Subject: A cordless cleaner to sell with our chargers and floats

Hello,

We make chargers, retrieval floats and filter fittings for garden pools. Our dealers want a cordless robotic pool cleaner to go with them: it travels by itself over a flat pool floor, picks up leaves and sand, and finds a new way when it meets a wall. We plan 50,000 a year.

On one charge it should clean 70 m² in 1.5 hours at a mean draw of 31 W, down to 3 m, sealed to IPX8. It must hold 2 litres of dirt and keep back grains of 0.2 mm. The carton allows 370 mm in length and width and 185 mm in height. Dry, it may weigh 3.6 kg.

It must use what we already make. Our 12.6 V, 2 A adapter for 10.8 V packs should fill it within 4 hours. The plug enters a socket of 8 x 17 mm, round at one end and square at the other, and meets two 2.4 mm pins 9 mm apart. The float's line locks in by a quarter turn, with a 14 mm stem and two 4 mm wide lugs, 19.4 mm across.

The owner lifts it out by hand or by the float, so allow 150 N upward at either point. Water must run out while the sand stays in, and emptying should need no tools. It lives in chlorinated or salt water and in full sun. Children swim in these pools, so openings that lead to moving parts must follow ISO 13857 for children.

Factory cost, with battery but without adapter and float, should stay under 45 euros.

We have a tool room, machining, sheet-metal presses, welding, plastic and rubber moulding, painting and electronics assembly. Our regular suppliers cover castings, extrusions, springs, turned and printed parts, motors, seals and cells.

Regards,
Product management

**Design reasoning**

**1. What 70 m² and 3 m of water ask for**

- Pace: the inlets and brushes cover a 0.17 m strip. One pass over 70 m² is 412 m. A wandering path needs about two passes in 5,400 s, so 0.15 m/s.
- Drag at that pace: ½ x 1000 x 0.05 m² x 0.15² = 0.6 N, with a drag factor of 1.
- Pressure at 3 m: 0.029 MPa.
- Lift: 150 N on the handle or the float socket, nearly five times the dry weight.

**2. Push with the water that is pumped anyway**

Driven wheels are the obvious choice. But a cleaner that only just sinks presses on the floor with about 5 N, or 3 N while air clings under it. At a friction of 0.3 that can leave as little as 0.9 N of grip, hardly more than the drag, and it needs gearmotors with more sealed shafts. The cost aim rules that out.

The filtered water leaves as a jet instead. At 65 l/min through about 1,500 mm² of open outlet, thrust is 1000 x 0.00108² / 0.0015 = 0.8 N. That balances drag at about 0.18 m/s. The flow is an estimate to be tested.

**3. Two fixed pumps instead of one that turns**

One pump with a diverter needs an actuator and a moving seal under water. Two pumps, one per direction, need only a switch: to bring the robot back from a wall, the controller changes pumps. A hinged flap closes the idle outlet. Duct, flap, motor and impeller are the same at both ends, so one mould serves each pair.

Each 47 mm propeller sits directly on a 3,600 rpm brushless motor. Moving 65 l/min against 0.05 bar takes 5.4 W. At an assumed 50% efficiency that is 11 W, or 0.029 N m. The motor is rated at 0.065 N m, which leaves 0.036 N m for seal drag.

**4. Dirt below, filter across, dry drum through the middle**

A filter bag inside the shell would take room from the dirt and be messy to empty. Here the whole tray is the dirt room, an estimated 2.5 litres, under a flat filter with 180 micron mesh. Suction draws the frame up against a wall in the shell. The sealed drum passes down through both, which puts battery and ballast low. Tray and filter come away without opening anything dry.

**5. Keeping the drum dry**

- At 3 m, water puts about 490 N on the lid (0.029 MPa over 145 mm diameter). It also pushes the housing up, so pressure closes the joint.
- The 2.5 mm O-ring lies in a 1.9 mm groove: 24% squeeze.
- Magnetic couplings would avoid shaft seals, but add magnets and wet bearings to each pump. For cost I take two 5 x 12 x 4 lip seals in tandem with grease between them. They wear, and that is the price. A leak could short the lithium-ion pack and start a fire, so a leak probe stands 0.5 mm over the drum's floor, between ballast and wall. Once it is wet, the controller stops the pumps and bars charging; how early it warns is to be tested. It cannot keep a wet pack from shorting, so before release the pack must be sealed against water with its cell vents left free, and the drum must get a relief valve that lets their gas out. How to seal the pack round its vents, the valve's size for that gas, and the room and cost for both have to be worked out.
- At the top, a silicone mat seals the key, the charging pins and the key box together.

**6. Fingers and blades**

Three vanes split each outlet into slots of about 5 mm. They begin 21 mm from the blades; ISO 13857 asks 20 mm for slots of this size. The vanes also turn the jet level.

With the tray off, an 8 mm gap under each pump barrel is open, and a child's finger could reach the blades 2.4 mm behind it. So 28 posts and four fins on the lid split each gap into slots of 3.8 mm at most, for which ISO 13857 asks 2 mm. They leave about 850 of 1,190 mm² open, and 65 l/min passes at 1.3 m/s. The flow this costs is to be tested.

**7. Making it sink**

The drum with its lid displaces about 1.2 litres, which is 12 N of lift. Four steel plates of 143 g add 5.6 N inside it. Without them the estimated 5 N of sinking weight is gone and the robot floats. Stamped steel is the cheapest mass that fits round the battery.

**8. Steering without a steering motor**

Two side wheels form the axle. Nose and tail wheels stand 0.5 mm higher, so the jet tips the robot onto the leading one, which alone steers. The owner sets them in 4° clicks, up to 20° each way. With the nose wheel at 4°, the arc is 138 mm / tan 4° = 2.0 m. Tail first it runs straight, so each crossing starts on a new line.

**9. Picking up, and letting go of the water**

Two 18 x 66 mm mouths stand diagonally opposite, 9 mm over the floor. Brushes at 45° sweep the middle strip toward them. Silicone leaves close the mouths when the pump stops. On lifting, water leaves through two umbrella valves behind 180 micron screens, and through hinged flaps above the filter.

**10. Energy and leads**

31 W for 1.5 h is 46.5 Wh. Six cells (10.8 V, 5.2 Ah) hold 56 Wh. At 2 A they need 2.6 h plus the final taper. The charge switch keeps the pins dead in water. The six-wire key lead runs through a 12 mm neck in the lid, so no wire is ever wet. Pump leads have enough slack to be plugged in with the housing held clear of the lid.

**How the pieces are made**

- Tray, shell, deck, outlet and drain flaps: moulded ASA, for the sun. Walls of tray and shell are 3 mm, with 0.6° or more of draft on most walls.
- Housing, lid, key box, handle collar and liner: moulded PC-ABS. Shell, deck, collar and liner are painted.
- Ducts: moulded ABS, with one core for the barrel and one slide for the passage.
- Wheels, forks and latches: acetal, for sliding and springing.
- Impellers: glass-filled PP. Filter frame: PP moulded over die-cut mesh.
- Port cover, key mat, inlet leaves and drain valves: pressed silicone.
- Ballast: blanked galvanised steel. Pins and electrodes: headed wire.
- Bought: motors, pack, leak probe, lip seals, O-rings, bristle strips, stainless screws.

At 50,000 a year every plastic shape earns its mould.

**Order of assembly**

1. Fit inlet leaves, drains, brushes and wheels to the tray; lay in the filter.
2. Screw handle, then ducts with their outlet flaps, into the shell.
3. Close the key box under the deck; fit deck and latches.
4. Build seals, electrodes, motors and impellers into the lid. Draw the key lead through its neck and screw the lid into the shell. Its four unevenly spaced pillars fit one way only.
5. Stack the ballast in the housing and tape the leak probe to its edge; add pack, cradle and main board.
6. Plug in the leads, fit the housing with twelve screws from below, and leak-test it.
7. Latch the upper unit onto the tray.

For service, the tray unlatches by hand, and the twelve screws then give access to pack and board.

**Check against the brief**

- Size: met, 321 x 330 x 166 mm of 370 x 370 x 185. Mass: 3.25 of 3.6 kg, an estimate without the pack's seal and the relief valve; to be weighed with both.
- 1.5 h at 31 W: met on capacity with a new pack, 46.5 of 56 Wh. Whether the draw keeps to 31 W is to be tested, as flow, efficiency and seal drag are estimates.
- 70 m² and turning at walls: to be tested. The path is not mapped, and there is no wall sensor, so the controller changes pumps by time.
- 3 m and IPX8: to be tested. Lip-seal wear and creep of the key mat are the weak spots.
- 2 litres: 2.5 estimated, to be measured. 0.2 mm grains: the mesh is 0.18 mm, but the frame has no gasket, so leakage past its edge is to be tested.
- Charging within 4 h: to be tested, 2.6 h plus taper. Plug and float interfaces: met in the sizes given. The socket is 8 x 17 mm, with 2.4 mm pins 9 mm apart; the float's hole is 14.4 mm, with slots 4.3 mm wide and 20 mm across.
- 150 N on the handle: the rear collar screws take up to 142 N each (25 + 150 x 125 x 39 / 6,240). 150 N on the float socket: the rear deck screws take about 105 N each. Screw bosses, handle arms, bayonet and latches are to be tested.
- Draining without sand: to be tested. Emptying without tools: met, two latches open by hand.
- Sun and pool water: to be tested.
- ISO 13857: met at the outlets and, with the tray off, under the pump barrels: slots of 3.8 mm, 2.4 mm from the blades, where 2 mm is asked. The instructions must also say to switch off before the tray comes off.
- Fire after a leak: missed. The model still lacks the pack's water seal and the relief valve from section 5.
- Cost: not costed; it must be worked out against 45 euros before release, seal and valve included. Undriven wheels, shared moulds, lip seals and stamped ballast serve it.
- Picking up leaves and sand: to be tested. The tufts end 0.8 mm above the floor, with the robot level, so that the wheels carry. They move coarse loose dirt but do not scrub, and finer sand can pass under them in the 38 mm between the mouths' lanes. If the inflow leaves it there, the tufts must be longer.

design.py (build123d, millimetres) builds the pieces and their assembly, and ends with product, the parts list, where each made piece names the folder of its shop programs. Its other words: bodies: what moves as one, the first standing still; joins: how the copies of a body hold; joints: a tree, each at 0 in the pose drawn; holds_by: the pair that keeps a setting, or hand, or load; followers: pushed along until they touch; rolls: how it runs on the floor; cables: drawn only; order: each copy with the way it comes from, and how far; show: about six seconds of the product at work; along: threaded on before the wire is fixed; bends: pressed aside as the other moves; limbs: a latch, tab or flap that bends as part of its piece; yearly: how many are made in a year; spec: the ratings, loads, sizes and flows of such a product; drives: what moves each axis. Part 1 of 3:

FILE: design.py
"""Cordless jet-driven pool floor cleaner. X runs from the handle to the nose, Z is up, the floor is Z = 0, the sealed unit stands on the Z axis."""
import math
from functools import cache

from build123d import *


# ---- levels and walls
TRAY_Z, LEDGE_Z, SEAM_Z, CREASE_Z, PLATFORM_Z = 13, 69, 78, 87, 143
FILTER_T, FILTER_RIM, SEAM_GAP = 3.5, 1, 0.3  # the upper unit stands on the filter, and the seam stays open
SHELL_WALL, TRAY_WALL, DECK_WALL, UNIT_WALL = 3, 3, 2.4, 3
DRAFT, SHUT_OFF = 0.6, 3  # on walls, and where steel shuts on steel

# ---- styling lines: the control points of the left half, from the nose to the tail
RIM_X, HALF_LENGTH, HALF_WIDTH = 4.5, 160.4, 164.8
RIM_QUARTER = [(HALF_LENGTH, 17), (157, 34), (155.5, 40), (149.5, 58), (130.5, 92), (104, 124.5), (74.5, 152.5), (55.5, 164), (30, HALF_WIDTH)]
RIM = [(RIM_X + x, y) for x, y in [*RIM_QUARTER, (0, HALF_WIDTH), *[(-x, y) for x, y in RIM_QUARTER[::-1]]]]
SHELL_CORNERS = (1, 2, 16, 17)  # the edges of the two scoops
SCOOP_BACKING = [(0, 2.4, 0), (0, 1, -1.6)]  # inside, a scoop's foot and brim stand back so far, which gives its cheeks their wall
WING_EDGE = [(159, 17, 90.5), (156, 34, 90), (155, 40.5, 90.5), (143, 57.5, 93.5), (119.5, 85.5, 102), (90.5, 108, 114), (62, 124.5, 123), (46.5, 129, 124), (24.5, 127, 124),
             (0, 123.5, 124), (-26, 119.5, 123.5), (-48.5, 115, 123), (-62, 106, 122.5), (-85.5, 86.5, 115), (-110.5, 67, 105), (-133, 50.5, 95)]
WING_ROOT = [(154, 17, 93), (151.5, 34, 92.3), (152.5, 41, 91.7), (141, 53.5, 97), (115.5, 77, 107), (85.5, 96.5, 116.5), (58.5, 107, 123.5), (43.5, 108, 125), (22.5, 106, 125.5),
             (0, 102.5, 125), (-22.5, 98, 124.5), (-43.5, 95, 124.5), (-56.5, 90.5, 124), (-81.5, 78, 118), (-107, 62.5, 107), (-130, 49, 96.7)]
VALLEY = [(141, 17.5, 99), (139.5, 34, 98), (149.5, 41.5, 93), (137, 50.5, 97.5), (111.5, 70, 104.5), (81.5, 87, 113), (56.5, 96.5, 119.5), (41, 98.5, 121.5), (21.5, 98, 122),
          (0, 96.5, 122.5), (-21.5, 94.5, 123.5), (-41, 92.5, 124.3), (-53.5, 88, 124.3), (-78.5, 74.5, 119.3), (-104, 60.5, 108.5), (-127, 48, 98.3)]
SILL_X, SILL_Z, BROW_X, BROW_Z = 94, 110.5, 90.8, 141.3  # the wall that holds the outlet
WALL_LEAN = math.degrees(math.atan((SILL_X - BROW_X) / (BROW_Z - SILL_Z)))
DOME = [(SILL_X, 23.5, SILL_Z), (SILL_X, 47.5, SILL_Z), (93, 57.5, 122), (89.5, 63, 122.5), (80.5, 72, 123), (68, 80.5, 124), (52.5, 88, 126), (39, 89.5, 127), (20.5, 90, 127),
        (0, 90, 127), (-20.5, 90, 127), (-39, 89.5, 127), (-52.5, 85, 127), (-68, 74, 126.5), (-80.5, 67, 124.5), (-88.5, 61.5, 123)]
SHOULDER = [(BROW_X, 18.5, BROW_Z), (BROW_X, 37, BROW_Z), (BROW_X, 43.5, BROW_Z), (82.5, 52.5, 139.5), (72, 61.5, 137), (62, 71.5, 134.3), (50.5, 80.5, 132.2), (38, 82.5, 132), (19.5, 84.5, 131.3),
            (0, 85.5, 130.7), (-19.5, 86.5, 129.5), (-38, 86.5, 129), (-50.5, 81.5, 129.5), (-63, 71, 132), (-74, 60.5, 135.5), (-83.5, 52, 139)]
PLATFORM = [(81.5, 16.5), (81.5, 32), (80.5, 36), (74, 42), (65, 47.5), (54.5, 51.5), (44.5, 53.5), (33, 54.5), (16.5, 55),
            (0, 55.5), (-16.5, 55.5), (-33, 55.5), (-45.5, 54.5), (-57.5, 52.5), (-70, 48.5), (-79.5, 44), (-85.5, 38), (-86.5, 32), (-86.5, 16.5)]
COLLAR_FOOT = [(90, 22.5, 143.5), (90, 39, 143.5), (87.5, 48.5, 143.2), (79.5, 56.5, 141.5), (60, 75, 136.3), (50.5, 82.5, 134.5), (39, 84.5, 134.3), (5, 87, 133.2),
               (-29, 89.5, 131.5), (-45.5, 89.5, 131.5), (-60, 86.5, 134.5), (-98, 74.5, 145), (-130, 62.5, 151), (-144.5, 52.5, 155), (-147.5, 37, 156), (-147.5, 18.5, 156)]
COLLAR_CREST = [(65.5, 18.5, 156.5), (65.5, 32, 156.5), (64.5, 39.5, 156.5), (58.5, 44, 157), (46.5, 51.5, 157.5), (39, 55, 158), (30, 56, 159), (2, 58, 160),
                (-24.5, 58.5, 160), (-39, 58.5, 160), (-53.5, 57.5, 160), (-86.5, 53.5, 160), (-111.5, 47, 160), (-122.5, 42, 160), (-124.5, 30, 160), (-124.5, 15.5, 160)]
DECK_EDGE = [(52.5, 14.5), (52.5, 27.5), (51.5, 33), (45.5, 37), (36, 43), (29, 47), (19.5, 49.5), (0, 51.5), (-22.5, 52), (-41, 50), (-44.5, 49.5), (-60, 47.5), (-74, 43.5), (-82.5, 38), (-84, 26.5), (-84, 13.5)]
DECK_CROWN = [(62, 161.2), (-20.5, 158.8), (-93, 150)]  # seen from the side
DECK_CORNERS, LIP_END_X = (9, 10), -41  # where the deck's lip ends and the handle's liner begins

# ---- thread-forming screws: thread, pilot hole, clearance hole, boss
TINY, TINY_PILOT, TINY_CLEAR, TINY_BOSS = 2.2, 1.7, 2.6, 4.6
SMALL, SMALL_PILOT, SMALL_CLEAR, SMALL_BOSS = 2.9, 2.3, 3.3, 6
LARGE, LARGE_PILOT, LARGE_CLEAR, LARGE_BOSS = 3.5, 2.8, 4, 7.2


def pairs(*places):
    return [(x, side * y) for x, y in places for side in (1, -1)]


def round_about(radius, count, start=0.0):
    return [(radius * math.cos(a), radius * math.sin(a)) for a in (math.radians(start + 360 * k / count) for k in range(count))]


# ---- top: fixings
COLLAR_SCREWS, COLLAR_SEAT_Z = pairs((29, 63.5), (-12, 65.5), (-50, 65.5)), 138.5
LINER_SCREWS = [*[(x, y, 150.4) for x, y in pairs((-133.5, 30))], *[(x, y, 146.4) for x, y in pairs((-88.5, 61.5))]]  # with the level of each seat
LINER_SEAT, LINER_END_X, BELLY_SHARE = 1.6, -57, 0.62
DECK_SCREWS = pairs((14, 38), (-43, 38))
AIR_HOLES, AIR_HOLE_D = pairs((-12, 42)), 8  # the air under the shell leaves by the deck
CAP_X, CAP_D, CAP_SEAT_Z, CAP_STEM, CAP_TOP_Z = -66, 29, 157, 14, 166
CAP_FOOT_X, CAP_FOOT_HALF = (-82, -46), 21
CAP_RING_BORE, CAP_RING_CORD = 21, 1.5  # stretched on its groove's inner wall, the O-ring stays there while the cap is out
KEY_HALF, KEY_NECK_X, KEY_SHOULDER_X, KEY_SPLIT_X, PORT_END_X, LAMP_X = 10.5, -7, 1, 11.5, 28.5, -31
NAIL_Z, NAIL_END_X, RECESS_T = 158.4, 37, 1.8
KEY_BOX_X, KEY_BOX, KEY_BOX_Z, KEY_RIM_Z = -2, (72, 32), 143.3, 151.9
KEY_SCREWS, KEY_EAR_Z = pairs((32, 19), (0, 20), (-31, 20)), (146, 149.6)
KEY_BOARD, KEY_BOARD_Z, BOARD_T = (67.2, 27.2), 147.4, 1.6
MAT_T, MAT_Z, SWITCH_X, KEY_FLANGE_Z, PLUNGER_D = 2.5, 151.3, 3.5, 155.3, 4
LED_X, LED_PITCH, SURGE_X = -13, 7, 29  # on the key board
PORT_X, PORT, PORT_WALL, PORT_SQUEEZE = 21.5, (8, 17), 1.4, 0.25  # the charging socket
CHARGE_PINS, CHARGE_PIN_D = pairs((PORT_X, 4.5)), 2.4
COVER_STUDS, COVER_STUD_D, COVER_HINGE_X = pairs((13.8, 6)), 2, 16.2

# ---- outlets
WINDOW_X, OUTLET = 85.5, [(44, 112), (52, 121), (37, 136.6)]  # the left half of the window: y, z
HINGE_X, HINGE_Z, HINGE_D, FLAP_BACK, FLAP_T, FLAP_OPEN = 87.1, 133.6, 2.4, 1.4, 1.6, 50
FLAP_RIBS, FLAP_RIB_PITCH, FLAP_NECK = 5, 3.6, 33.4

# ---- sealed unit
UNIT_R, UNIT_FLAT, STEP_Z, HEAD_R, LID_Z = 65, 58.5, LEDGE_Z + FILTER_T + FILTER_RIM, 73, 94
LID_TOP = LID_Z + UNIT_WALL
SEAL_BORE, SEAL_CORD, SEAL_DEPTH, SEAL_GROOVE = 142, 2.5, 1.9, 3.3
FLANGE_R, FLANGE_T, FLANGE_Z = 84, 4, LID_Z - SEAL_DEPTH
LID_SCREWS, DOWEL, DOWEL_D = round_about(79.5, 12), round_about(79.5, 1, 15), 4.4  # the dowel lets the housing on one way only
PILLAR_R, PILLAR_TURNS, PILLAR_Z = 86, (40, -40, 135, -135), 120  # uneven, so that the lid fits the shell one way only
UNIT_SCREWS = [round_about(PILLAR_R, 1, turn)[0] for turn in PILLAR_TURNS]
PUMP_X, MOTOR_D, MOTOR_LONG, MOTOR_PILOT, MOTOR_HOLES, SHAFT_D, SHAFT_FLAT = 39, 42, 30, 13, 25, 5, 2
PUMPS = [(PUMP_X, 0), (-PUMP_X, 0)]
MOTOR_SCREWS = pairs(*[(x, MOTOR_HOLES / 2) for x, _ in PUMPS])
LIP_SEAL, LIP_SEALS = (12, 4), 2  # rotary shaft seals 5 x 12 x 4, in tandem and packed with grease; the impeller's hub covers them
LIP_SEAL_OVER = 0.22  # ISO 6194-1: the bore has the nominal size, and the seal's rubber jacket is 0.15 to 0.3 larger
IMPELLER_D, IMPELLER_Z, HUB_D, HUB_H, BLADES, BLADE_SWEEP, BLADE_RISE, BLADE_T = 47, 106, 11, 11, 4, 62, 8, 1.5
BARREL_R, BARREL_Z, DUCT_WALL, DUCT_PART_Z, DUCT_TOP_Z = 24.8, 105, 2, 120.5, 138.4
GRILLE, GRILLE_POST = 32, (2, 1.5)  # posts and fins under each barrel: slots of 3.8 at most, 2.4 from the blades: ISO 13857 for children
DUCT_EARS, DUCT_EAR_T = pairs((30, 34)), 2.6
VANES, VANE_Z, VANE_PITCH, VANE_T, VANE_END_X = 3, 119.6, 5.8, 1.2, 84  # slots of 5 at most, 21 from the blades: ISO 13857 for children
NECK_D, NECK_TIP_D, NECK_BORE, NECK_STEP_Z, NECK_TOP_Z, SOCKET_BORE, SOCKET_Z = 17.2, 15, 12, 134, 138, 17.4, 131
ELECTRODES, ELECTRODE_D = [(20, -56), (-20, -56)], 3
SPINE_X, SPINE_H, CROSS_RIB_Y, CROSS_RIB_H, UNDER_RIB_Y = 6.5, 20, 44, 9, 25  # the lid's ribs
BALLAST_T, BALLAST_R, BALLAST_COUNT = 3, 58, 4
FLOOR_Z = TRAY_Z + UNIT_WALL
PACK, PAD_T, PAD_SQUEEZE, BALLAST_TOP_Z = (57, 70, 38), 5, 1.6, FLOOR_Z + BALLAST_COUNT * BALLAST_T
CRADLE_SCREWS, CRADLE_FOOT, CRADLE_TOP_Z = pairs((20, 44), (-20, 44)), 3.2, FLOOR_Z + PACK[2] + PAD_T - PAD_SQUEEZE + 2
BOARD, BOARD_Z, BOARD_NOTCH_R, BOARD_SCREWS = (80, 106), 68, 23, pairs((22, 29), (-22, 29))
PLUGS = {"battery": (0, 47), "pump": (28, 38.5), "charge": (0, 7), "key": (0, -4), "water": (0, -47), "leak": (-18, 44)}
POWER_PITCH, CHARGE_PITCH, KEY_PITCH, KEY_PLUG_X = 3.96, 2.5, 2, -1.2  # JST VH, XH and PH plugs
LEAK_PROBE, LEAK_PROBE_AT = (8, 1, 15), (PLUGS["leak"][0], UNIT_FLAT - 6, FLOOR_Z + 0.5)  # it stands against the ballast's straight edge

# ---- tray and filter
WELL_R, WELL_FLAT = 66.8, 60.3
TOWERS, TOWER_R = [(RIM_X + 138, 0, 0), (RIM_X, 144, 90), (RIM_X - 138, 0, 180), (RIM_X, -144, 270)], 25  # x, y, the way it opens
SUMPS, SUMP_D, SUMP_Z = pairs((RIM_X + 46, 109), (RIM_X - 46, 109)), 28, 34
MOUTH_X, MOUTH_Y, MOUTH, MOUTH_Z = 82, -52, (18, 66), (9, 30)  # the second lies opposite
INLET_T, INLET_PAD_T, INLET_SQUEEZE, STRIP_X, STRIP_T, STRIP_PITCH, STRIP_COLLAR = 0.8, 2.5, 0.15, MOUTH_X + 16, 2.5, 40, 4.9
BRUSH_X, BRUSH_Y, BRUSH_TURN, BRUSH_LONG = 88, 3, -45, 72  # the leading brush sweeps the middle strip into the lane of the mouth behind it
BRUSH_PEGS, PEG_D, PEG_LONG, BRUSH_CLEAR = 40, 5, 9, 0.8  # the tufts skim the floor, and the wheels carry
DRAINS, DRAIN_D, DRAIN_WINDOW, DRAIN_SPOKE = pairs((RIM_X, 93)), 36, (6, 15.5), 3
SCREEN_D, SCREEN_HUB, SCREEN_T, SCREEN_SUNK = 40, 6, 2, 0.8
WHEEL_D, WHEEL_W, AXLE_D, TRAIL, FORK_TOP_Z, STEM_D, STEM_TIP = 32, 10, 3, 3, 38, 9, 6
# The side wheels are keyed straight and make the axle. The nose and tail wheels are set by hand, in clicks, and stand ROCK higher:
# the jet tips the robot onto the leading one, which alone steers. As sold it runs straight tail first, and on an arc of 2 m nose first
SWIVEL, CLICK, NOSE_SET, ROCK = 20, 4, 4, 0.5
CLICK_R, CLICK_DEPTH, FINGER_R, FINGER, FINGER_Z = 24.8, 0.65, 23.5, (2, 4), 58  # the fork's spring finger, thick and wide, and its notches
LATCH_W, LATCH_TIP_W, LATCH_T, LATCH_Z = 54, 39, 1.4, (59, 85.7)
LATCH_FLANGE_W, LATCH_FLANGE_Z, LATCH_SCREW, LATCH_CATCH, LATCH_HOOK = 44, (83.4, 85), (17, 150.5), 3, (8, 18)
LATCH_SCREWS = pairs((RIM_X + LATCH_SCREW[0], LATCH_SCREW[1]), (RIM_X - LATCH_SCREW[0], LATCH_SCREW[1]))
VENT_W, VENT_X, VENT_Z, VENT_DROP, VENT_BACK = 36, HALF_LENGTH - 5, 74, 16, 2.6
HOOK_Y, HOOK_W, HOOK_T, HOOK_CATCH, HOOK_PLAY = VENT_W / 2 + 1.7, 1.8, 1.4, 0.6, 0.15  # the spring hooks over the drain flaps' pins
FILTER_INSET, FILTER_BAR, FILTER_NOTCH_R, MESH_T, MESH_LAP = 4.8, 9, 22.5, 0.5, 4
MESH_Z = FILTER_T - MESH_T  # the mesh lies in the frame's top face, so that the panes add to the room for debris
CLAMP_INSET, CLAMP_R, CLAMP_T = 7.6, 28, 1.3  # the shell's wall that holds the filter down


# ================================================================ shapes that several pieces share
def outline(points, corners=()):
    """A closed line, symmetric about the XZ plane, from the control points of its left half; it is sharp at the corners."""
    half = [Vector(points[0].X, 0, points[0].Z), *points, Vector(points[-1].X, 0, points[-1].Z)]
    cuts = [0, *(c + 1 for c in corners), len(half) - 1]
    runs = [half[a:b + 1] for a, b in zip(cuts, cuts[1:])]
    runs += [[Vector(p.X, -p.Y, p.Z) for p in run[::-1]] for run in runs[::-1]]
    runs = [run if len(run) > 2 else [run[0], (run[0] + run[1]) / 2, run[1]] for run in runs]
    return Wire([Edge.make_bspline(run, [0, 0, *(k / (len(run) - 2) for k in range(len(run) - 1)), 1, 1], 2) for run in runs])


def lofted(lines, corners=(), blends=None, ring=False):
    """The solid lofted straight from line to line, with a blend of the given reach over some lines; a ring closes on itself, any other has flat ends."""
    bands, last = [], lines[0]
    for k, line in enumerate([*lines[1:], *lines[:ring]], 1):
        if k in (blends or {}):
            reach = blends[k] if isinstance(blends[k], list) else [blends[k]] * len(line)
            legs = [min(r, 0.45 * (a - p).length, 0.45 * (b - p).length) for r, a, p, b in zip(reach, lines[k - 1], line, lines[k + 1])]
            before, after = ([p + (q - p).normalized() * leg for p, q, leg in zip(line, lines[j], legs)] for j in (k - 1, k + 1))
            bands += [[last, before], [before, [(a + b + p * 2) / 4 for a, p, b in zip(before, line, after)], after]]
            last = after
        else:
            bands.append([last, line])
            last = line
    faces = [f for band in bands for f in Shell.make_loft([outline(line, corners) for line in band], ruled=len(band) == 2).faces()]
    ends = [] if ring else [Face(outline(line, corners)) for line in (lines[0], lines[-1])]
    return Solid(Shell(faces + ends)).fix()


def level(plan, z, inset=0.0):
    """A plan's control points at height z, set in by inset."""
    plan = [Vector(p[0], p[1]) for p in map(tuple, plan)]
    path = [Vector(plan[0].X, -plan[0].Y), *plan, Vector(plan[-1].X, -plan[-1].Y)]
    inward = [Vector(0, 0, 1).cross((p - a).normalized() + (b - p).normalized()).normalized() for a, p, b in zip(path, plan, path[2:])]
    return [p + n * inset + Vector(0, 0, z) for p, n in zip(plan, inward)]


def raised(line, rise):
    return [p + Vector(0, 0, rise) for p in line]


def sunk(line, inset, drop):
    """A line of the shell, drawn in and let down for its inside; straight runs stay straight."""
    half_length, half_width = max(p.X for p in line), max(p.Y for p in line)
    return [Vector(p.X * (1 - inset / half_length), p.Y * (1 - inset / half_width), p.Z - drop) for p in line]


def pins(places, d, tip, root, draft=DRAFT):
    """Upright bosses or holes, d across at the level of their tip and growing by the draft toward their root."""
    wide = d / 2 + abs(root - tip) * math.tan(math.radians(draft))
    planes = [Plane((x, y, tip), z_dir=(0, 0, root - tip)) for x, y, *_ in places]
    return [Solid.make_cone(d / 2, wide, abs(root - tip), p) if draft else Solid.make_cylinder(d / 2, abs(root - tip), p) for p in planes]


def rib(length, thick, tip, root, at=Location(), draft=DRAFT):
    """An upright rib or block along X, of that size at its tip and growing by the draft toward its root."""
    grow = 2 * abs(root - tip) * math.tan(math.radians(draft))
    return Solid.make_loft([Wire.make_rect(length + g, thick + g, Plane.XY.offset(z)) for z, g in ((tip, 0), (root, grow))], True).moved(at)


def rib_between(a, b, thick, tip, root):
    a, b = Vector(a), Vector(b)
    return rib((b - a).length, thick, tip, root, Location(Plane((a + b) / 2, b - a, (0, 0, 1))))


def d_shape(r, flat, tip, root, draft=1.0):
    """A round body with a flat toward +Y, which keys the unit, the filter and the tray to each other."""
    grow = abs(root - tip) * math.tan(math.radians(draft))
    side = Plane((0, flat, tip), z_dir=(0, abs(root - tip), -math.copysign(grow, root - tip)))
    return pins([(0, 0)], 2 * r, tip, root, draft)[0].split(side, Keep.BOTTOM)


def both_ends(shape, x=0.0):
    """The shape and its twin, turned half round the upright through x."""
    return [shape, shape.rotate(Axis((x, 0, 0), (0, 0, 1)), 180)]


def full(half):
    """A polygon from its half: (a, b) and their mirror images (-a, b)."""
    return [*half, *[(-a, b) for a, b in half[::-1]]]


# ================================================================ shell
@cache
def shell_body(depth=0.0, drop=0):
    """The shell's outside (depth 0), or the room under it (depth 1); drop lets its skirt down."""
    mirrored = zip((WING_EDGE, WING_ROOT, VALLEY, DOME, SHOULDER), (RIM_X, RIM_X, RIM_X, 0, 0))  # the rear scoop is like the nose's
    styled = [[Vector(p) for p in [*line, *[(2 * mid - x, y, z) for x, y, z in line[2::-1]]]] for line, mid in mirrored]
    flank = [(a + b) / 2 + Vector(0, 0, 0.04 * (a - b).length) for a, b in zip(level(RIM, CREASE_Z, 0.8), styled[0])]
    lines = [level(RIM, SEAM_Z - 2 * depth - drop, SHELL_WALL * depth), level(RIM, CREASE_Z - 1.6 * depth, 0.8 + 2.5 * depth)]
    lines += [sunk(line, inset * depth, fall * depth) for line, inset, fall in zip([flank, *styled], (1.7, 1, 1, 1, 2.6, 2.6), (2.5, 2.9, 2.9, 2.9, 2.4, 2.6))]
    lines.append(sunk(level(PLATFORM, PLATFORM_Z), depth, SHELL_WALL * depth))
    dome = lines[6]
    for k, back in zip(SHELL_CORNERS, SCOOP_BACKING + SCOOP_BACKING[::-1]):
        dome[k] += Vector(back) * depth
    return lofted(lines, SHELL_CORNERS, {1: 1.2, 2: 30, 6: [1.5, 1.5, 1.5, 4, *[12] * 11, 4, 1.5, 1.5, 1.5]})


def outlet_window(start, end):
    """The nose outlet's opening from x = start to end, growing outward."""
    with BuildPart() as window:
        with BuildSketch(Plane.YZ.offset(start)):
            Polygon(*full(OUTLET), align=None)
            fillet(vertices(), 2.5)
        extrude(amount=end - start, taper=-DRAFT)
    return window.part


def latch_gaps():
    return both_ends(rib(LATCH_W + 0.8, 9, LATCH_Z[1] + 0.8, 70, Pos(RIM_X, HALF_WIDTH + 0.2), SHUT_OFF), RIM_X)


def rim_places(shares):
    """Places on the rim, with X pointing inward."""
    rim = outline(level(RIM, 0))
    return [Location(Plane(rim @ s, Vector(0, 0, 1).cross(rim % s), (0, 0, 1))) for s in shares]


def filter_clamp():
    """A wall that stands on the filter's frame all round; suction draws the frame tight against it. Slits let the air out from over
    the wheel towers, and gaps at the nose and the tail let the water to the drain flaps"""
    foot, high = LEDGE_Z + FILTER_T, 56
    lean = high * math.tan(math.radians(0.5))

    def within(side, past):
        inset, r = CLAMP_INSET + CLAMP_T * (side > 0), CLAMP_R + CLAMP_T * (side > 0)
        tower = extrude(Pos(0, 0, foot - 2) * tower_plan(r), high + 4, taper=-0.5 * side)
        return lofted([level(RIM, foot - past, inset), level(RIM, foot + high + past, inset + side * lean)]) - [at * tower for at in tower_places()]

    slits = [rib(8, 2, foot + high + 1, foot - 1, at * Pos(-CLAMP_R, 0), 0.5) for at in tower_places()]
    gaps = [rib(10, 2 * CLAMP_R + 6, foot + high + 1, foot - 1, at * Pos(0.5, 0), 0.5) for at in tower_places()[::2]]
    return within(-1, 0) - within(1, 1) - slits - gaps


@cache
def make_shell():
    outside, room, mid_wall = shell_body(), shell_body(1), shell_body(0.5)
    windows = both_ends(outlet_window(WINDOW_X, SILL_X + 1))
    under_platform, filter_top = PLATFORM_Z - SHELL_WALL, LEDGE_Z + FILTER_T + 0.2
    duct_screws = [*DUCT_EARS, *[(-x, y) for x, y in DUCT_EARS]]
    hanging = [*pins(UNIT_SCREWS, LARGE_BOSS, PILLAR_Z, 141), *pins(duct_screws, SMALL_BOSS, DUCT_PART_Z + DUCT_EAR_T, 141), *pins(LATCH_SCREWS, SMALL_BOSS, LATCH_FLANGE_Z[1], 105)]
    stays = rim_places([(k + s) / 4 for k in range(4) for s in (0.15, 0.5, 0.85)])  # they centre the tray and brace the filter's clamp
    hanging += [rib(6.4, 1.6, SEAM_Z + 0.3, 100, at * Pos(5, 0)) for at in stays]
    toe = Solid.make_loft([Wire.make_rect(3.2, 1.4, Plane((6.5, 0, filter_top))), Wire.make_rect(4.5, 1.54, Plane((5.9, 0, SEAM_Z + 0.3)))], True)  # its slope leads the tray's rim in
    deep_room = shell_body(0.5, 10)
    clamp, skirts = filter_clamp() & deep_room, Compound(pins(COLLAR_SCREWS, 12, COLLAR_SEAT_Z, 131, 1)) - mid_wall
    baffles = both_ends(rib(1.5, VENT_W, VENT_Z + 1.9, 100, Pos(RIM_X + VENT_X - 1, 0)), RIM_X)  # they close the gap over the drain flaps
    hanging += [r for p in pairs((RIM_X + VENT_X + 0.6, VENT_W / 2 + 1.1)) for r in both_ends(rib(4.6, 1.5, SEAM_Z + 0.3, 100, Pos(p)), RIM_X)]
    with BuildPart() as shell:
        add(outside)
        add(room, mode=Mode.SUBTRACT)
        add(mid_wall & Compound(hanging))
        add(clamp)
        add(deep_room & Compound(baffles))
        add([toe.moved(at) for at in stays])
        add(pins(AIR_HOLES, AIR_HOLE_D, 139, 146, 0), mode=Mode.SUBTRACT)
        add([pins([p], LARGE_PILOT - 0.1, PILLAR_Z + (17.5 if p[0] > 0 else 14), PILLAR_Z, 0.5)[0] for p in UNIT_SCREWS], mode=Mode.SUBTRACT)
        add(pins(duct_screws, SMALL_PILOT, under_platform, DUCT_PART_Z + DUCT_EAR_T, 0.5), mode=Mode.SUBTRACT)
        add(pins(LATCH_SCREWS, SMALL_PILOT, LATCH_FLANGE_Z[1] + 11, LATCH_FLANGE_Z[1]), mode=Mode.SUBTRACT)
        # level seats for the collar's bosses, with skirts that tie them to the falling dome all round
        add(skirts)
        add(pins(COLLAR_SCREWS, 11.5, COLLAR_SEAT_Z - 3, COLLAR_SEAT_Z, 3))
        add(pins(COLLAR_SCREWS, 8.4, COLLAR_SEAT_Z, 146, 3) + pins(COLLAR_SCREWS, 8, COLLAR_SEAT_Z - 3, 130, 3), mode=Mode.SUBTRACT)
        add(pins(COLLAR_SCREWS, LARGE_CLEAR, 130, 146, 0) + pins(DECK_SCREWS, SMALL_CLEAR, 139, 146, 0) + pins([(0, 0)], SOCKET_BORE + 5, 139, 146, 0), mode=Mode.SUBTRACT)
        add(windows, mode=Mode.SUBTRACT)
        add(latch_gaps(), mode=Mode.SUBTRACT)
    return shell.part


def make_outlet_flap():
    """Hinged on its Y axis; it hangs along -Z and faces +X."""
    shape = full([(43, 112.8 - HINGE_Z), (51, 121 - HINGE_Z), (36, -1.6), (FLAP_NECK, -1.6), (FLAP_NECK, HINGE_D / 2)])
    with BuildPart() as flap:
        with BuildSketch(Plane.YZ.offset(FLAP_BACK)):
            Polygon(*shape, align=None)
            fillet(vertices().filter_by(lambda v: v.Y < -5), 2.5)
        extrude(amount=FLAP_T + 2)
        with BuildSketch(Plane.XZ):
            steps = [(FLAP_BACK + FLAP_T + dx, -2.8 - k * FLAP_RIB_PITCH - dz) for k in range(FLAP_RIBS) for dx, dz in ((0, 0), (1.2, 1.1), (1.2, 2.5), (0, 3))]
            Polygon((0, -25), (0, HINGE_D / 2), (FLAP_BACK + 0.7, HINGE_D / 2), (FLAP_BACK + FLAP_T, -0.5), *steps, (FLAP_BACK + FLAP_T, -25), align=None)
        extrude(amount=60, both=True, mode=Mode.INTERSECT)
        Box(FLAP_BACK, 2 * FLAP_NECK, HINGE_D, align=(Align.MIN, Align.CENTER, Align.CENTER))
        Box(1, 2 * FLAP_NECK, HINGE_D, align=(Align.MIN, Align.CENTER, Align.MIN))  # it closes the gap to the duct's roof
        Cylinder(HINGE_D / 2, 86, rotation=(90, 0, 0))
    return flap.part


def make_latch():
    """The +Y latch about the rim's middle. Leaf and flange spring as one, and the top of the shell's gap stops them. Two hooks catch under
    the tray's ledge; a finger pulls between them, and the tapered tip finds the tray's notch."""
    inner, hook, tip, half = HALF_WIDTH - LATCH_T, LEDGE_Z - TRAY_WALL - 0.3, LATCH_SCREW[1] - 5, LATCH_W / 2
    under, top = ([(y, z + s * (y - LATCH_SCREW[1]) * math.tan(math.radians(DRAFT))) for y in (tip, inner)] for z, s in zip(LATCH_FLANGE_Z, (-1, 1)))
    shelf = [(inner + 0.5, hook), (inner - LATCH_CATCH, hook), (inner - LATCH_CATCH, hook - 0.9), (inner + 0.5, hook - 1.5)]
    ramp = [(inner + 0.5, hook - 0.5), (inner - LATCH_CATCH, hook - 0.5), shelf[2], (inner + 0.5, LATCH_Z[0] + 0.4)]
    with BuildPart() as latch:
        with BuildSketch(Plane.YZ):
            Polygon((HALF_WIDTH, LATCH_Z[0]), (HALF_WIDTH, SEAM_Z), (HALF_WIDTH - 0.6, LATCH_Z[1]), (inner - 0.6, LATCH_Z[1]), (inner, SEAM_Z),
                    (inner, LATCH_Z[0] + 1), (inner + 0.5, LATCH_Z[0]), align=None)
        extrude(amount=half, both=True)
        with BuildSketch(Plane.XZ.offset(-HALF_WIDTH)):
            Polygon(*full([(LATCH_TIP_W / 2, LATCH_Z[0] + 0.01), (half - 0.01, SEAM_Z - 2), (half - 0.01, LATCH_Z[1] + 1)]), align=None)
            fillet(vertices().filter_by(lambda v: v.Y < SEAM_Z), 5)
        extrude(amount=4, taper=1, mode=Mode.INTERSECT)
        with BuildSketch(Plane.YZ):
            Polygon(*under, *top[::-1], align=None)
        flange = extrude(amount=LATCH_FLANGE_W / 2, both=True, mode=Mode.PRIVATE)
        add(flange & rib(LATCH_FLANGE_W - 1, 20, -tip + 1, -HALF_WIDTH, Rot(90, 0, 0) * Pos(0, LATCH_FLANGE_Z[0])))
        for side in (1, -1):
            with BuildSketch(Plane.YZ.offset(side * LATCH_HOOK[0])):
                Polygon(*shelf, align=None)
            extrude(amount=side * (LATCH_HOOK[1] - LATCH_HOOK[0]))
            with BuildSketch(*[Plane.YZ.offset(side * x) for x in (LATCH_HOOK[0] + 0.6, LATCH_HOOK[1] - 1.8)]):
                Polygon(*ramp, align=None)
            extrude(amount=0.6, both=True)
        add(pins([(s * LATCH_SCREW[0], LATCH_SCREW[1]) for s in (1, -1)], SMALL_CLEAR, 80, 88, 0), mode=Mode.SUBTRACT)
    return latch.part


# ================================================================ collar and handle
def across(share, offset=0.0, rise=0.0):
    """A line on the collar: share 0 is its foot and 1 its crest; offset moves it toward the deck."""
    ends = [(Vector(a), Vector(b)) for a, b in zip(COLLAR_FOOT, COLLAR_CREST)]
    return [a + (b - a) * share + Vector(b.X - a.X, b.Y - a.Y).normalized() * offset + Vector(0, 0, rise) for a, b in ends]


def cheek(offset, rise):
    """The lower edge of the handle's inner face: shallow at the grip, deep where the arms reach the shell."""
    return [p + Vector(0, 0, rise - min(15.5, 8 + (p.X - COLLAR_CREST[-1][0]) / 7)) for p in across(1, offset)]


def belly(offset=0.0, rise=0.0):
    """The lowest line of the handle, where the fingers lie."""
    return [p + Vector(0, 0, rise - (12.9 if crest[0] < -60 else 10.5)) for p, crest in zip(across(BELLY_SHARE, offset), COLLAR_CREST)]


@cache
def under_collar():
    """All that lies under the middle of the collar's wall."""
    foot, crest = across(0, 2, -0.4), across(1, 0.3, -2)
    return lofted([level(foot, 120), foot, across(0.5, 0.3, -1), crest, level(crest, 140, 3)], blends={2: 30})


@cache
def make_collar():
    under = under_collar()
    bosses = pins(COLLAR_SCREWS, LARGE_BOSS, COLLAR_SEAT_Z, 160) + [pins([p], TINY_BOSS, p[2], 160)[0] for p in LINER_SCREWS]
    inner_keel = [[Vector(p.X, p.Y, max(p.Z, PLATFORM_Z + 3)) for p in cheek(offset, 2)] for offset in (-2.6, -4.9)]  # two ribs carry the handle's pull to the screws
    outer_keel = [belly(offset, 4) for offset in (1.2, -1.2)]
    with BuildPart() as collar:
        add(lofted([across(0, -0.05, -1.2), across(0), across(0.5, 0, 0.9), across(1, 0, 0.2), across(1, 1.1, -0.8), across(1, 1.2, -3.2), across(0.5, 0.5, -3.8), across(0, 2.6, -1.2)],
                   blends={2: 30, 6: 30}, ring=True))
        add(under & lofted([across(1, -2.4, 2), *inner_keel, across(1, -5.1, 2)], range(len(COLLAR_CREST)), ring=True))
        add(under & lofted([across(BELLY_SHARE, 1.4, 3), *outer_keel, across(BELLY_SHARE, -1.4, 3)], ring=True))
        add(under & Compound(bosses))
        add(pins(COLLAR_SCREWS, LARGE_PILOT, COLLAR_SEAT_Z + 11, COLLAR_SEAT_Z) + [pins([p], TINY_PILOT, p[2] + 5.6, p[2])[0] for p in LINER_SCREWS], mode=Mode.SUBTRACT)
        add([pins([p], 8.4, p[2], p[2] - 3, 40)[0] for p in LINER_SCREWS], mode=Mode.SUBTRACT)  # room for the liner's seats
    return collar.part


def liner_lines():
    """The section of the liner: its outside from the collar's crest round to its foot, and its inside back again."""
    outside = [across(1, 1.2, -3.25), cheek(0.6, 0), belly(), across(0, 1.6, -3.3), across(0, 0.1, -2.3), across(0, 0.1, -1.25)]
    inside = [across(0, 2.6, -1.25), belly(0, 2.3), cheek(-1.2, 1.5), across(1, -0.6, -5.3)]
    return outside, inside


def liner_seats(side):
    """The room for the collar's bosses (side 1) or for the screws' heads (side -1)."""
    return [pins([p], TINY_BOSS + 0.5, p[2] - LINER_SEAT * (side < 0), p[2] + 12 * side, 1)[0] for p in LINER_SCREWS]


@cache
def make_handle_liner():
    outside, inside = liner_lines()
    hollow = lofted([across(1, 0.3, -4.3), cheek(-0.3, 0.7), belly(0, 1.1), across(0, 2.2, -2.3), across(0.5)], blends={2: 5}, ring=True)
    seats = hollow & Compound([pins([p], 7.6, p[2], p[2] - 5, 3)[0] for p in LINER_SCREWS])
    with BuildPart() as liner:
        add(lofted(outside + inside, blends={2: 5, 7: 5}, ring=True))
        with BuildSketch(Plane.XY.offset(120)):
            Polygon(*[(x, y) for y, x in full([(53.5, LIP_END_X - 0.3), (60, LIP_END_X - 0.3), (60, LINER_END_X), (72, LINER_END_X), (95, -66), (95, -155)])], align=None)
        extrude(amount=45, taper=-DRAFT, mode=Mode.INTERSECT)
        add(seats)
        add([*liner_seats(1), *liner_seats(-1), *[pins([p], TINY_CLEAR, p[2] - 3, p[2] + 1, 0)[0] for p in LINER_SCREWS]], mode=Mode.SUBTRACT)
    return liner.part


# ================================================================ deck and controls
def crown_height(x):
    return Edge.make_three_point_arc(*[(a, 0, z) for a, z in DECK_CROWN]).intersect(Axis((x, 0, 0), (0, 0, 1))).vertices()[0].Z


@cache
def under_crown(depth):
    """All that lies deeper than depth under the deck's crown."""
    with BuildPart() as block:
        with BuildSketch(Plane.XZ):
            with BuildLine():
                arc = ThreePointArc(*[(x, z - depth) for x, z in DECK_CROWN])
                Polyline(arc @ 1, (-99, (arc @ 1).Y), (-99, 120), (75, 120), (75, (arc @ 0).Y), arc @ 0)
            make_face()
        extrude(amount=70, both=True)
    return block.part


@cache
def deck_lines():
    """The edge of the deck's plateau, the foot of its wall, and its lip, which meets the collar ahead of the handle and the shell behind."""
    edge = [p + Vector(0, 0, crown_height(p.X)) for p in level(DECK_EDGE, 0)]
    foot = [p + Vector(0, 0, e.Z - 5.5) for p, e in zip(level(DECK_EDGE, 0, -2.2), edge)]
    foot[:5] = [Vector(p.X + 2.5, p.Y + 0.5, 154) for p in foot[:5]]
    last = DECK_CORNERS[0]
    behind = [p + Vector(0, 0, max(PLATFORM_Z + 2.8, f.Z - 2)) for p, f in zip(level(DECK_EDGE, 0, -5), foot)]
    return edge, foot, [*across(1, 1.6, -1.4)[:last], Vector(LIP_END_X, 56.5, 158.6), *behind[last + 1:]]


def keyhole(gap):
    """The plan of the light window, the key and the port cover, grown by gap."""
    with BuildSketch() as plan:
        Polygon(*[(x, y) for y, x in full([(1.4, LAMP_X), (2.4, KEY_NECK_X), (KEY_HALF, KEY_SHOULDER_X), (KEY_HALF, PORT_END_X)])[::-1]], align=None)
        fillet(vertices().filter_by(lambda v: v.X > 0), 3)
        fillet(vertices().group_by(Axis.X)[0], 1)
        offset(amount=gap, kind=Kind.INTERSECTION)
    return plan.sketch


def drawn_in(line, inset, rise=0.0):
    return [q + Vector(0, 0, p.Z + rise) for p, q in zip(line, level(line, 0, inset))]


@cache
def deck_body(depth=0.0):
    """The deck's outside (depth 0), or the room under it (depth 1), which runs out past the lip."""
    edge, foot, lip = deck_lines()
    if depth:
        lip = [p + Vector(1.6 * depth * (k in DECK_CORNERS), 0, -2.3 * depth) for k, p in enumerate(lip)]
        lines = [level(lip, 135, -5), drawn_in(lip, -3), drawn_in(lip, -0.3), *[drawn_in(foot, s * depth, -2.5 * depth) for s in (-1, 1)], drawn_in(edge, 2.1 * depth, -0.5), level(edge, 168, 5)]
    else:
        lines = [level(lip, 138), lip, foot, raised(edge, -0.9), drawn_in(edge, 1.6, 0.4), level(edge, 167, 3)]
    return lofted(lines, DECK_CORNERS) & under_crown(DECK_WALL * depth)


def key_box_plan(grow):
    with BuildSketch() as plan:
        with Locations((KEY_BOX_X, 0)):
            RectangleRounded(KEY_BOX[0] + 2 * grow, KEY_BOX[1] + 2 * grow, 6 + grow)
    return plan.sketch


def port_plan(grow):
    """The charging socket: round at the plus pin and square at the minus pin, so that the plug goes in one way only."""
    wide, long = PORT[0] + 2 * grow, PORT[1] + 2 * grow
    with BuildSketch() as plan:
        with Locations((PORT_X, 0)):
            SlotOverall(long, wide, rotation=90)
        with Locations((PORT_X, -long / 4)):
            RectangleRounded(wide, long / 2, max(0.8 + grow, 0.3))
    return plan.sketch


def port_recess():
    """The bed of the port cover with its scoop for a fingernail, the socket, and the holes for the cover's studs. A slot in the scoop goes down
    through the mat's clamp: it drains the room round the key, and lets the air out from under the deck"""
    sections = [(NAIL_Z, PORT_END_X + 2.5, 0.3), (162, NAIL_END_X + 1.5, 0.9)]
    with BuildPart() as recess:
        for z, end, gap in sections:
            with BuildSketch(Plane.XY.offset(z)):
                with Locations((KEY_SPLIT_X - 0.5, 0)):
                    Rectangle(end - KEY_SPLIT_X + 0.5, 2 * (KEY_HALF + gap), align=(Align.MIN, Align.CENTER))
                fillet(vertices().group_by(Axis.X)[-1], 3 + gap)
        loft()
        with BuildSketch(Plane.XY.offset(MAT_Z + MAT_T - 1)):
            add(port_plan(0))
        extrude(amount=6, taper=-DRAFT)
        add(rib(5, 10, MAT_Z + MAT_T + 1.4, 162, Pos(KEY_BOX_X + KEY_BOX[0] / 2 - 1, 0), SHUT_OFF))
        add(pins(COVER_STUDS, COVER_STUD_D, NAIL_Z - RECESS_T - 0.5, NAIL_Z + 1, 0))
    return recess.part


def cap_foot():
    """The boss under the twist cap, which flares into the deck."""
    back, front = (Vector(x, 0, crown_height(x) - 0.15) for x in CAP_FOOT_X)
    tilted = Plane((back + front) / 2, x_dir=front - back, z_dir=(front - back).cross(Vector(0, 1, 0)))
    foot = Wire([Edge.make_ellipse((front - back).length / 2, CAP_FOOT_HALF, tilted)])
    sunken = Wire([Edge.make_ellipse((front - back).length / 2 + 0.2, CAP_FOOT_HALF + 1, tilted.offset(-0.8))])
    return Solid.make_loft([sunken, foot, Wire([Edge.make_ellipse(CAP_D / 2 + 0.5, CAP_D / 2 + 0.6, Plane((CAP_X, 0, CAP_SEAT_Z)))])], True)


@cache
def make_deck():
    outside, room, mid_wall = deck_body(), deck_body(1), under_crown(DECK_WALL / 2)
    hanging = pins(DECK_SCREWS, SMALL_BOSS, PLATFORM_Z, 162) + pins(KEY_SCREWS, SMALL_BOSS, KEY_EAR_Z[1], 162)
    clamp = extrude(Pos(0, 0, MAT_Z + MAT_T) * (key_box_plan(0) - key_box_plan(-2)), 8, taper=-DRAFT)  # it presses the mat on the key box
    opening, seat, cap = keyhole_part(LAMP_X - 1, KEY_SPLIT_X + 0.1, 0.3), CAP_SEAT_Z - DECK_WALL, [(CAP_X, 0)]
    # ribs lead the pull of the float's tether from the socket to the rear screws
    x, y = DECK_SCREWS[2]
    runs = [((x, -y), (x, y)), *[((CAP_X - 8, s * 16.5), (x, s * end)) for s in (1, -1) for end in (y, 16.5)]]
    hanging += [rib_between(a, b, 1.5, PLATFORM_Z + 0.5, 162) for a, b in runs]
    hanging.append(rib(NAIL_END_X - KEY_SPLIT_X, 2 * KEY_HALF + 3.6, NAIL_Z - RECESS_T, 162, Pos((NAIL_END_X + KEY_SPLIT_X) / 2, 0)))  # the floor of the port's recess
    socket = extrude(Pos(0, 0, MAT_Z + MAT_T - PORT_SQUEEZE) * port_plan(PORT_WALL), 4, taper=-DRAFT)  # it seals on the mat round the pins
    recess, flare = port_recess(), cap_foot()
    with BuildPart() as deck:
        add(outside)
        add(flare)
        add(room, mode=Mode.SUBTRACT)
        add(mid_wall & Compound([*hanging, clamp]))
        add(socket)
        add([pins([p], SMALL_PILOT - 0.1, crown_height(p[0]) - DECK_WALL, PLATFORM_Z)[0] for p in DECK_SCREWS], mode=Mode.SUBTRACT)
        add([pins([p], SMALL_PILOT - 0.1, max(crown_height(p[0]) - DECK_WALL, KEY_EAR_Z[1] + 6.8), KEY_EAR_Z[1])[0] for p in KEY_SCREWS], mode=Mode.SUBTRACT)
        with BuildSketch(Plane.XY.offset(155)):
            add(opening)
        extrude(amount=8, mode=Mode.SUBTRACT)
        add(recess, mode=Mode.SUBTRACT)
        # bayonet socket for the cap or the float's tether, with stops under it
        add(pins(cap, CAP_D - 3, seat, 148, 15), mode=Mode.SUBTRACT)
        add([rib(3.4, 1.6, seat - 2.6, seat + 0.5, Pos(CAP_X, 0) * Rot(0, 0, a) * Pos(9.2, 3 if a % 180 else -2.9)) for a in (0, 90, 180, 270)])
        with BuildSketch(Plane.XY.offset(seat - 0.01)):
            with Locations(*cap):
                Circle(CAP_STEM / 2 + 0.2)
                Rectangle(4.3, 20)
        extrude(amount=4, mode=Mode.SUBTRACT)
        with BuildSketch(Plane.XY.offset(CAP_SEAT_Z)):
            with Locations(*cap):
                Circle(12.9)
                Circle(10.7, mode=Mode.SUBTRACT)
        extrude(amount=-1, mode=Mode.SUBTRACT)
    return deck.part


def make_twist_cap():
    """About its own axis, locked: fin and lugs lie along X."""
    under, lug_top = CAP_SEAT_Z + 0.15, CAP_SEAT_Z - DECK_WALL - 0.05
    with BuildPart() as cap:
        with BuildSketch(Plane.XZ):
            Polygon((0, under + 3.2), (CAP_D / 2 - 1, under + 2.8), (CAP_D / 2, under + 1.8), (CAP_D / 2, under + 0.15), (CAP_STEM / 2, under), (CAP_STEM / 2, lug_top - 2.4),
                    (CAP_STEM / 2 - 0.6, lug_top - 3), (CAP_STEM / 2 - 2, lug_top - 3), (CAP_STEM / 2 - 2.2, under + 0.2), (0, under + 0.2), align=None)
        revolve(axis=Axis.Z)
        with BuildSketch(Plane.XZ):
            with BuildLine():
                crest = Spline((13, under + 2.2), (5, CAP_TOP_Z - 0.9), (-4, CAP_TOP_Z), (-17, CAP_TOP_Z - 1.6))
                Polyline(crest @ 1, (-17, under + 4.6), (-13, under + 2), crest @ 0)
            make_face()
            with Locations((-6, under + 5.4)):
                SlotOverall(13, 2, mode=Mode.SUBTRACT)
            with Locations((8, lug_top - 1.2), (-8, lug_top - 1.2)):
                Rectangle(3.4, 2.4)
        extrude(amount=2, both=True)
        for rise, long, wide in ((2.4, 13.2, 5), (4.2, 9.5, 1.9)):  # the fin's blend
            with BuildSketch(Plane.XY.offset(under + rise)):
                Ellipse(long, wide)
        loft()
    return cap.part


def keyhole_part(start, end, grow=0.0):
    return keyhole(grow) & Pos((start + end) / 2, 0) * Rectangle(end - start, 40)


def make_light_guide():
    plan, top = keyhole_part(LAMP_X - 1, KEY_NECK_X - 0.3, 0.25), under_crown(0)
    with BuildPart() as guide:
        with BuildSketch(Plane.XY.offset(MAT_Z + MAT_T)):
            add(plan)
        extrude(amount=2)
        extrude(faces().sort_by(Axis.Z)[-1], amount=5, taper=0.5)
        with Locations((-18, 0, MAT_Z + MAT_T)):
            Box(19, 8, 1.9, align=(Align.CENTER, Align.CENTER, Align.MIN))
        add(top, mode=Mode.INTERSECT)
    return guide.part


def make_power_key():
    """The plunger stands under its middle. Its flange lies under the deck from end to end, so that a press on any edge pivots it
    about the far one; the flange stops on the mat's solid part after the switch has clicked."""
    plan, top, inside = keyhole_part(KEY_NECK_X, KEY_SPLIT_X - 0.1, 0.1), under_crown(-0.2), under_crown(1.5)
    flange, under_deck = keyhole_part(KEY_NECK_X + 0.2, KEY_SPLIT_X - 0.4, 1.7), under_crown(DECK_WALL + 0.12)
    with BuildPart() as key:
        with BuildSketch(Plane.XY.offset(KEY_FLANGE_Z)):
            add(plan)
        extrude(amount=6, taper=0.5)
        add(top, mode=Mode.INTERSECT)
        add(extrude(Pos(0, 0, KEY_FLANGE_Z) * flange, 4, mode=Mode.PRIVATE) & under_deck)
        add(extrude(Pos(0, 0, KEY_FLANGE_Z) * offset(plan, -1.2, mode=Mode.PRIVATE), 4, taper=1, mode=Mode.PRIVATE) & inside, mode=Mode.SUBTRACT)
        add(pins([(SWITCH_X, 0)], PLUNGER_D - 0.6, MAT_Z + MAT_T, 159.3))
    return key.part


def make_port_cover():
    """Two studs tie it to the deck, and it folds up about the groove beside them. Its skirt plugs the socket and keeps the pins dry"""
    plan, top, skirt = keyhole_part(KEY_SPLIT_X + 0.2, PORT_END_X), under_crown(-0.2), port_plan(PORT_SQUEEZE) - port_plan(-1.1)
    r, bead = COVER_STUD_D / 2, NAIL_Z - RECESS_T + 0.05
    stud = turned((0, NAIL_Z + 0.5), (r, NAIL_Z + 0.5), (r, bead), (r + 0.5, bead - 0.1), (r + 0.5, bead - 0.6), (r - 0.4, bead - 2), (0, bead - 2))
    with BuildPart() as cover:
        with BuildSketch(Plane.XY.offset(NAIL_Z)):
            add(plan)
        extrude(amount=4, taper=3)
        add(top, mode=Mode.INTERSECT)
        fillet(faces().sort_by(Axis.Z)[-1].edges(), 0.6)
        with BuildSketch(Plane.XY.offset(NAIL_Z)):
            add(skirt)
        extrude(amount=-2)
        chamfer(faces().sort_by(Axis.Z)[0].outer_wire().edges(), 0.6)
        add([Pos(p) * stud for p in COVER_STUDS])
        add(rib(1.2, 2 * KEY_HALF + 2, NAIL_Z + 1.2, NAIL_Z, Pos(COVER_HINGE_X, 0), 10) + pins(CHARGE_PINS, CHARGE_PIN_D + 1, NAIL_Z + 0.5, NAIL_Z - 0.5), mode=Mode.SUBTRACT)
    return cover.part

def make_key_mat():
    """Gasket, key membrane and pin seal in one. It lies solid on the key board, which takes the water's pressure"""
    sheet, pad, board_top = key_box_plan(0), key_box_plan(-2.4), KEY_BOARD_Z + BOARD_T
    membrane, switch = MAT_Z + MAT_T - 1, [(SWITCH_X, 0)]
    pockets = [rib(2 * LED_PITCH + 4, 8, board_top + 1.3, board_top, Pos(LED_X - LED_PITCH, -1.8), 3), rib(3.4, 7.6, board_top + 2.7, board_top, Pos(SURGE_X, 0), 3),
               rib(3, 13, board_top + 2.2, board_top, Pos(KEY_PLUG_X, 0), 3), *pins(switch, 11, membrane, board_top, 3), *pins(CHARGE_PINS, 4.6, board_top + 1.2, board_top, 3)]
    with BuildPart() as mat:
        with BuildSketch(Plane.XY.offset(MAT_Z)):
            add(sheet)
        extrude(amount=MAT_T)
        with BuildSketch(Plane.XY.offset(MAT_Z)):
            add(pad)
        extrude(amount=board_top - MAT_Z, taper=3)
        add(pockets + pins(CHARGE_PINS, CHARGE_PIN_D - 0.4, board_top, 155, 0), mode=Mode.SUBTRACT)
        add(pins(switch, PLUNGER_D, board_top + 1.7, membrane, 3))
    return mat.part


def make_key_box():
    """It plugs on the lid's neck, so that all wires stay dry"""
    outer, inner, well, floor = key_box_plan(0), key_box_plan(-2.2), key_box_plan(-3.4), KEY_BOX_Z + 2
    bead = key_box_plan(-0.5) - key_box_plan(-1.7)
    with BuildPart() as box:
        with BuildSketch(Plane.XY.offset(KEY_EAR_Z[0])) as waist:
            add(outer)
        extrude(amount=MAT_Z - 0.1 - KEY_EAR_Z[0], taper=DRAFT)
        with BuildSketch(Plane.XY.offset(MAT_Z - 0.1)):  # the bead that seals in the mat
            add(bead)
        extrude(amount=KEY_RIM_Z - MAT_Z + 0.1)
        extrude(waist.sketch, amount=KEY_BOX_Z - KEY_EAR_Z[0], taper=DRAFT)
        with BuildSketch(Plane.XY.offset(KEY_EAR_Z[0])):
            with Locations(*[(x, y - math.copysign(1.8, y)) for x, y in KEY_SCREWS]):
                SlotCenterToCenter(3.6, 7, rotation=90)
        extrude(amount=KEY_EAR_Z[1] - KEY_EAR_Z[0], taper=1)
        add(pins([(0, 0)], SOCKET_BORE + 3.8, SOCKET_Z, KEY_BOX_Z))
        with BuildSketch(Plane.XY.offset(KEY_BOARD_Z)):
            add(inner)
        extrude(amount=6, taper=-DRAFT, mode=Mode.SUBTRACT)
        with BuildSketch(Plane.XY.offset(floor)):
            add(well)
        extrude(amount=KEY_BOARD_Z - floor, mode=Mode.SUBTRACT)
        with BuildSketch(Plane.XZ):
            r = SOCKET_BORE / 2
            Polygon((0, SOCKET_Z), (r + 0.6, SOCKET_Z), (r + 0.07, SOCKET_Z + 1), (r - 0.02, NECK_STEP_Z + 2.2), (NECK_TIP_D / 2 + 0.3, NECK_STEP_Z + 2.2), (NECK_TIP_D / 2 + 0.1, floor), (0, floor), align=None)
        revolve(axis=Axis.Z, mode=Mode.SUBTRACT)
        add(pins(KEY_SCREWS, SMALL_CLEAR, 145, 150, 0), mode=Mode.SUBTRACT)
    return box.part


def make_key_board():
    with BuildPart() as board:
        with BuildSketch():
            with Locations((KEY_BOX_X, 0)):
                RectangleRounded(*KEY_BOARD, 4)
            with Locations(*CHARGE_PINS):
                Circle(CHARGE_PIN_D / 2 + 0.05, mode=Mode.SUBTRACT)
        extrude(amount=BOARD_T)
    return board.part


def headed_pin(d, below, collar_d, collar_t, above):
    """Its collar stands on z = 0."""
    with BuildPart() as pin:
        with BuildSketch(Plane.XZ):
            shank = [(d / 2, collar_t), (d / 2, above - 0.4), (d / 2 - 0.4, above), (0, above)] if above else [(0, collar_t)]
            Polygon((0, -below), (d / 2 - 0.3, -below), (d / 2, 0.3 - below), (d / 2, 0), (collar_d / 2, 0), (collar_d / 2, collar_t), *shank, align=None)
        revolve(axis=Axis.Z)
    return pin.part


CHARGE_PIN = (CHARGE_PIN_D, 2.6, 4, 1, 9.4)
ELECTRODE = (ELECTRODE_D, 11, 5.4, 1.5, 0)
AXLE_PIN = (AXLE_D, 16.8, 5, 1, 0)


def make_charge_pin():
    return headed_pin(*CHARGE_PIN)


def make_axle_pin():
    """Knurled under its head, where it is pressed into the fork."""
    return headed_pin(*AXLE_PIN)


def make_electrode():
    return headed_pin(*ELECTRODE)


# ================================================================ sealed unit
@cache
def housing_body(depth=0.0):
    """The outside (depth 0) or the dry room (depth 1)."""
    w = UNIT_WALL * depth
    with BuildPart() as body:
        add(d_shape(UNIT_R - 1 - w, UNIT_FLAT - 1 - w, TRAY_Z + w, STEP_Z + w))
        fillet(faces().sort_by(Axis.Z)[0].edges(), 4 - 0.8 * w)
        add(pins([(0, 0)], 2 * (HEAD_R - w) - 0.2, STEP_Z + w, FLANGE_Z + depth))
    return body.part


@cache
def make_housing():
    """Its flat flange meets the O-ring in the lid, and is screwed to it from below."""
    outside, room, under = housing_body(), housing_body(1), FLANGE_Z - FLANGE_T
    with BuildPart() as housing:
        add(outside)
        add(pins([(0, 0)], 2 * FLANGE_R, under, FLANGE_Z))
        add([rib(3.6, 2, under - 8, under + 1, Rot(0, 0, 360 * (k + 0.5) / len(LID_SCREWS)) * Pos(HEAD_R + 1.2, 0)) for k in range(len(LID_SCREWS))])
        add(room, mode=Mode.SUBTRACT)
        add(pins(CRADLE_SCREWS, SMALL_BOSS, BALLAST_TOP_Z - 0.5, FLOOR_Z - 1))
        add(pins(LID_SCREWS, LARGE_CLEAR, FLANGE_Z, under) + pins(DOWEL, DOWEL_D + 0.4, FLANGE_Z, under), mode=Mode.SUBTRACT)
        add(pins(CRADLE_SCREWS, SMALL_PILOT, FLOOR_Z + 1, BALLAST_TOP_Z), mode=Mode.SUBTRACT)
        chamfer(faces().filter_by(Plane.XY).sort_by(Axis.Z)[-1].inner_wires().sort_by(SortBy.LENGTH)[-1].edges(), 0.4)
    return housing.part


def arched_rib(length, crest, height, at):
    """A rib on the lid, which falls from its crest to both ends."""
    return Solid.make_loft([Wire.make_rect(a, t, Plane.XY.offset(z)) for a, t, z in ((length, 2.2, LID_TOP), (length - 1, 2.15, LID_TOP + 2), (crest, 2.2 - height / 45, LID_TOP + height))], True).moved(at)
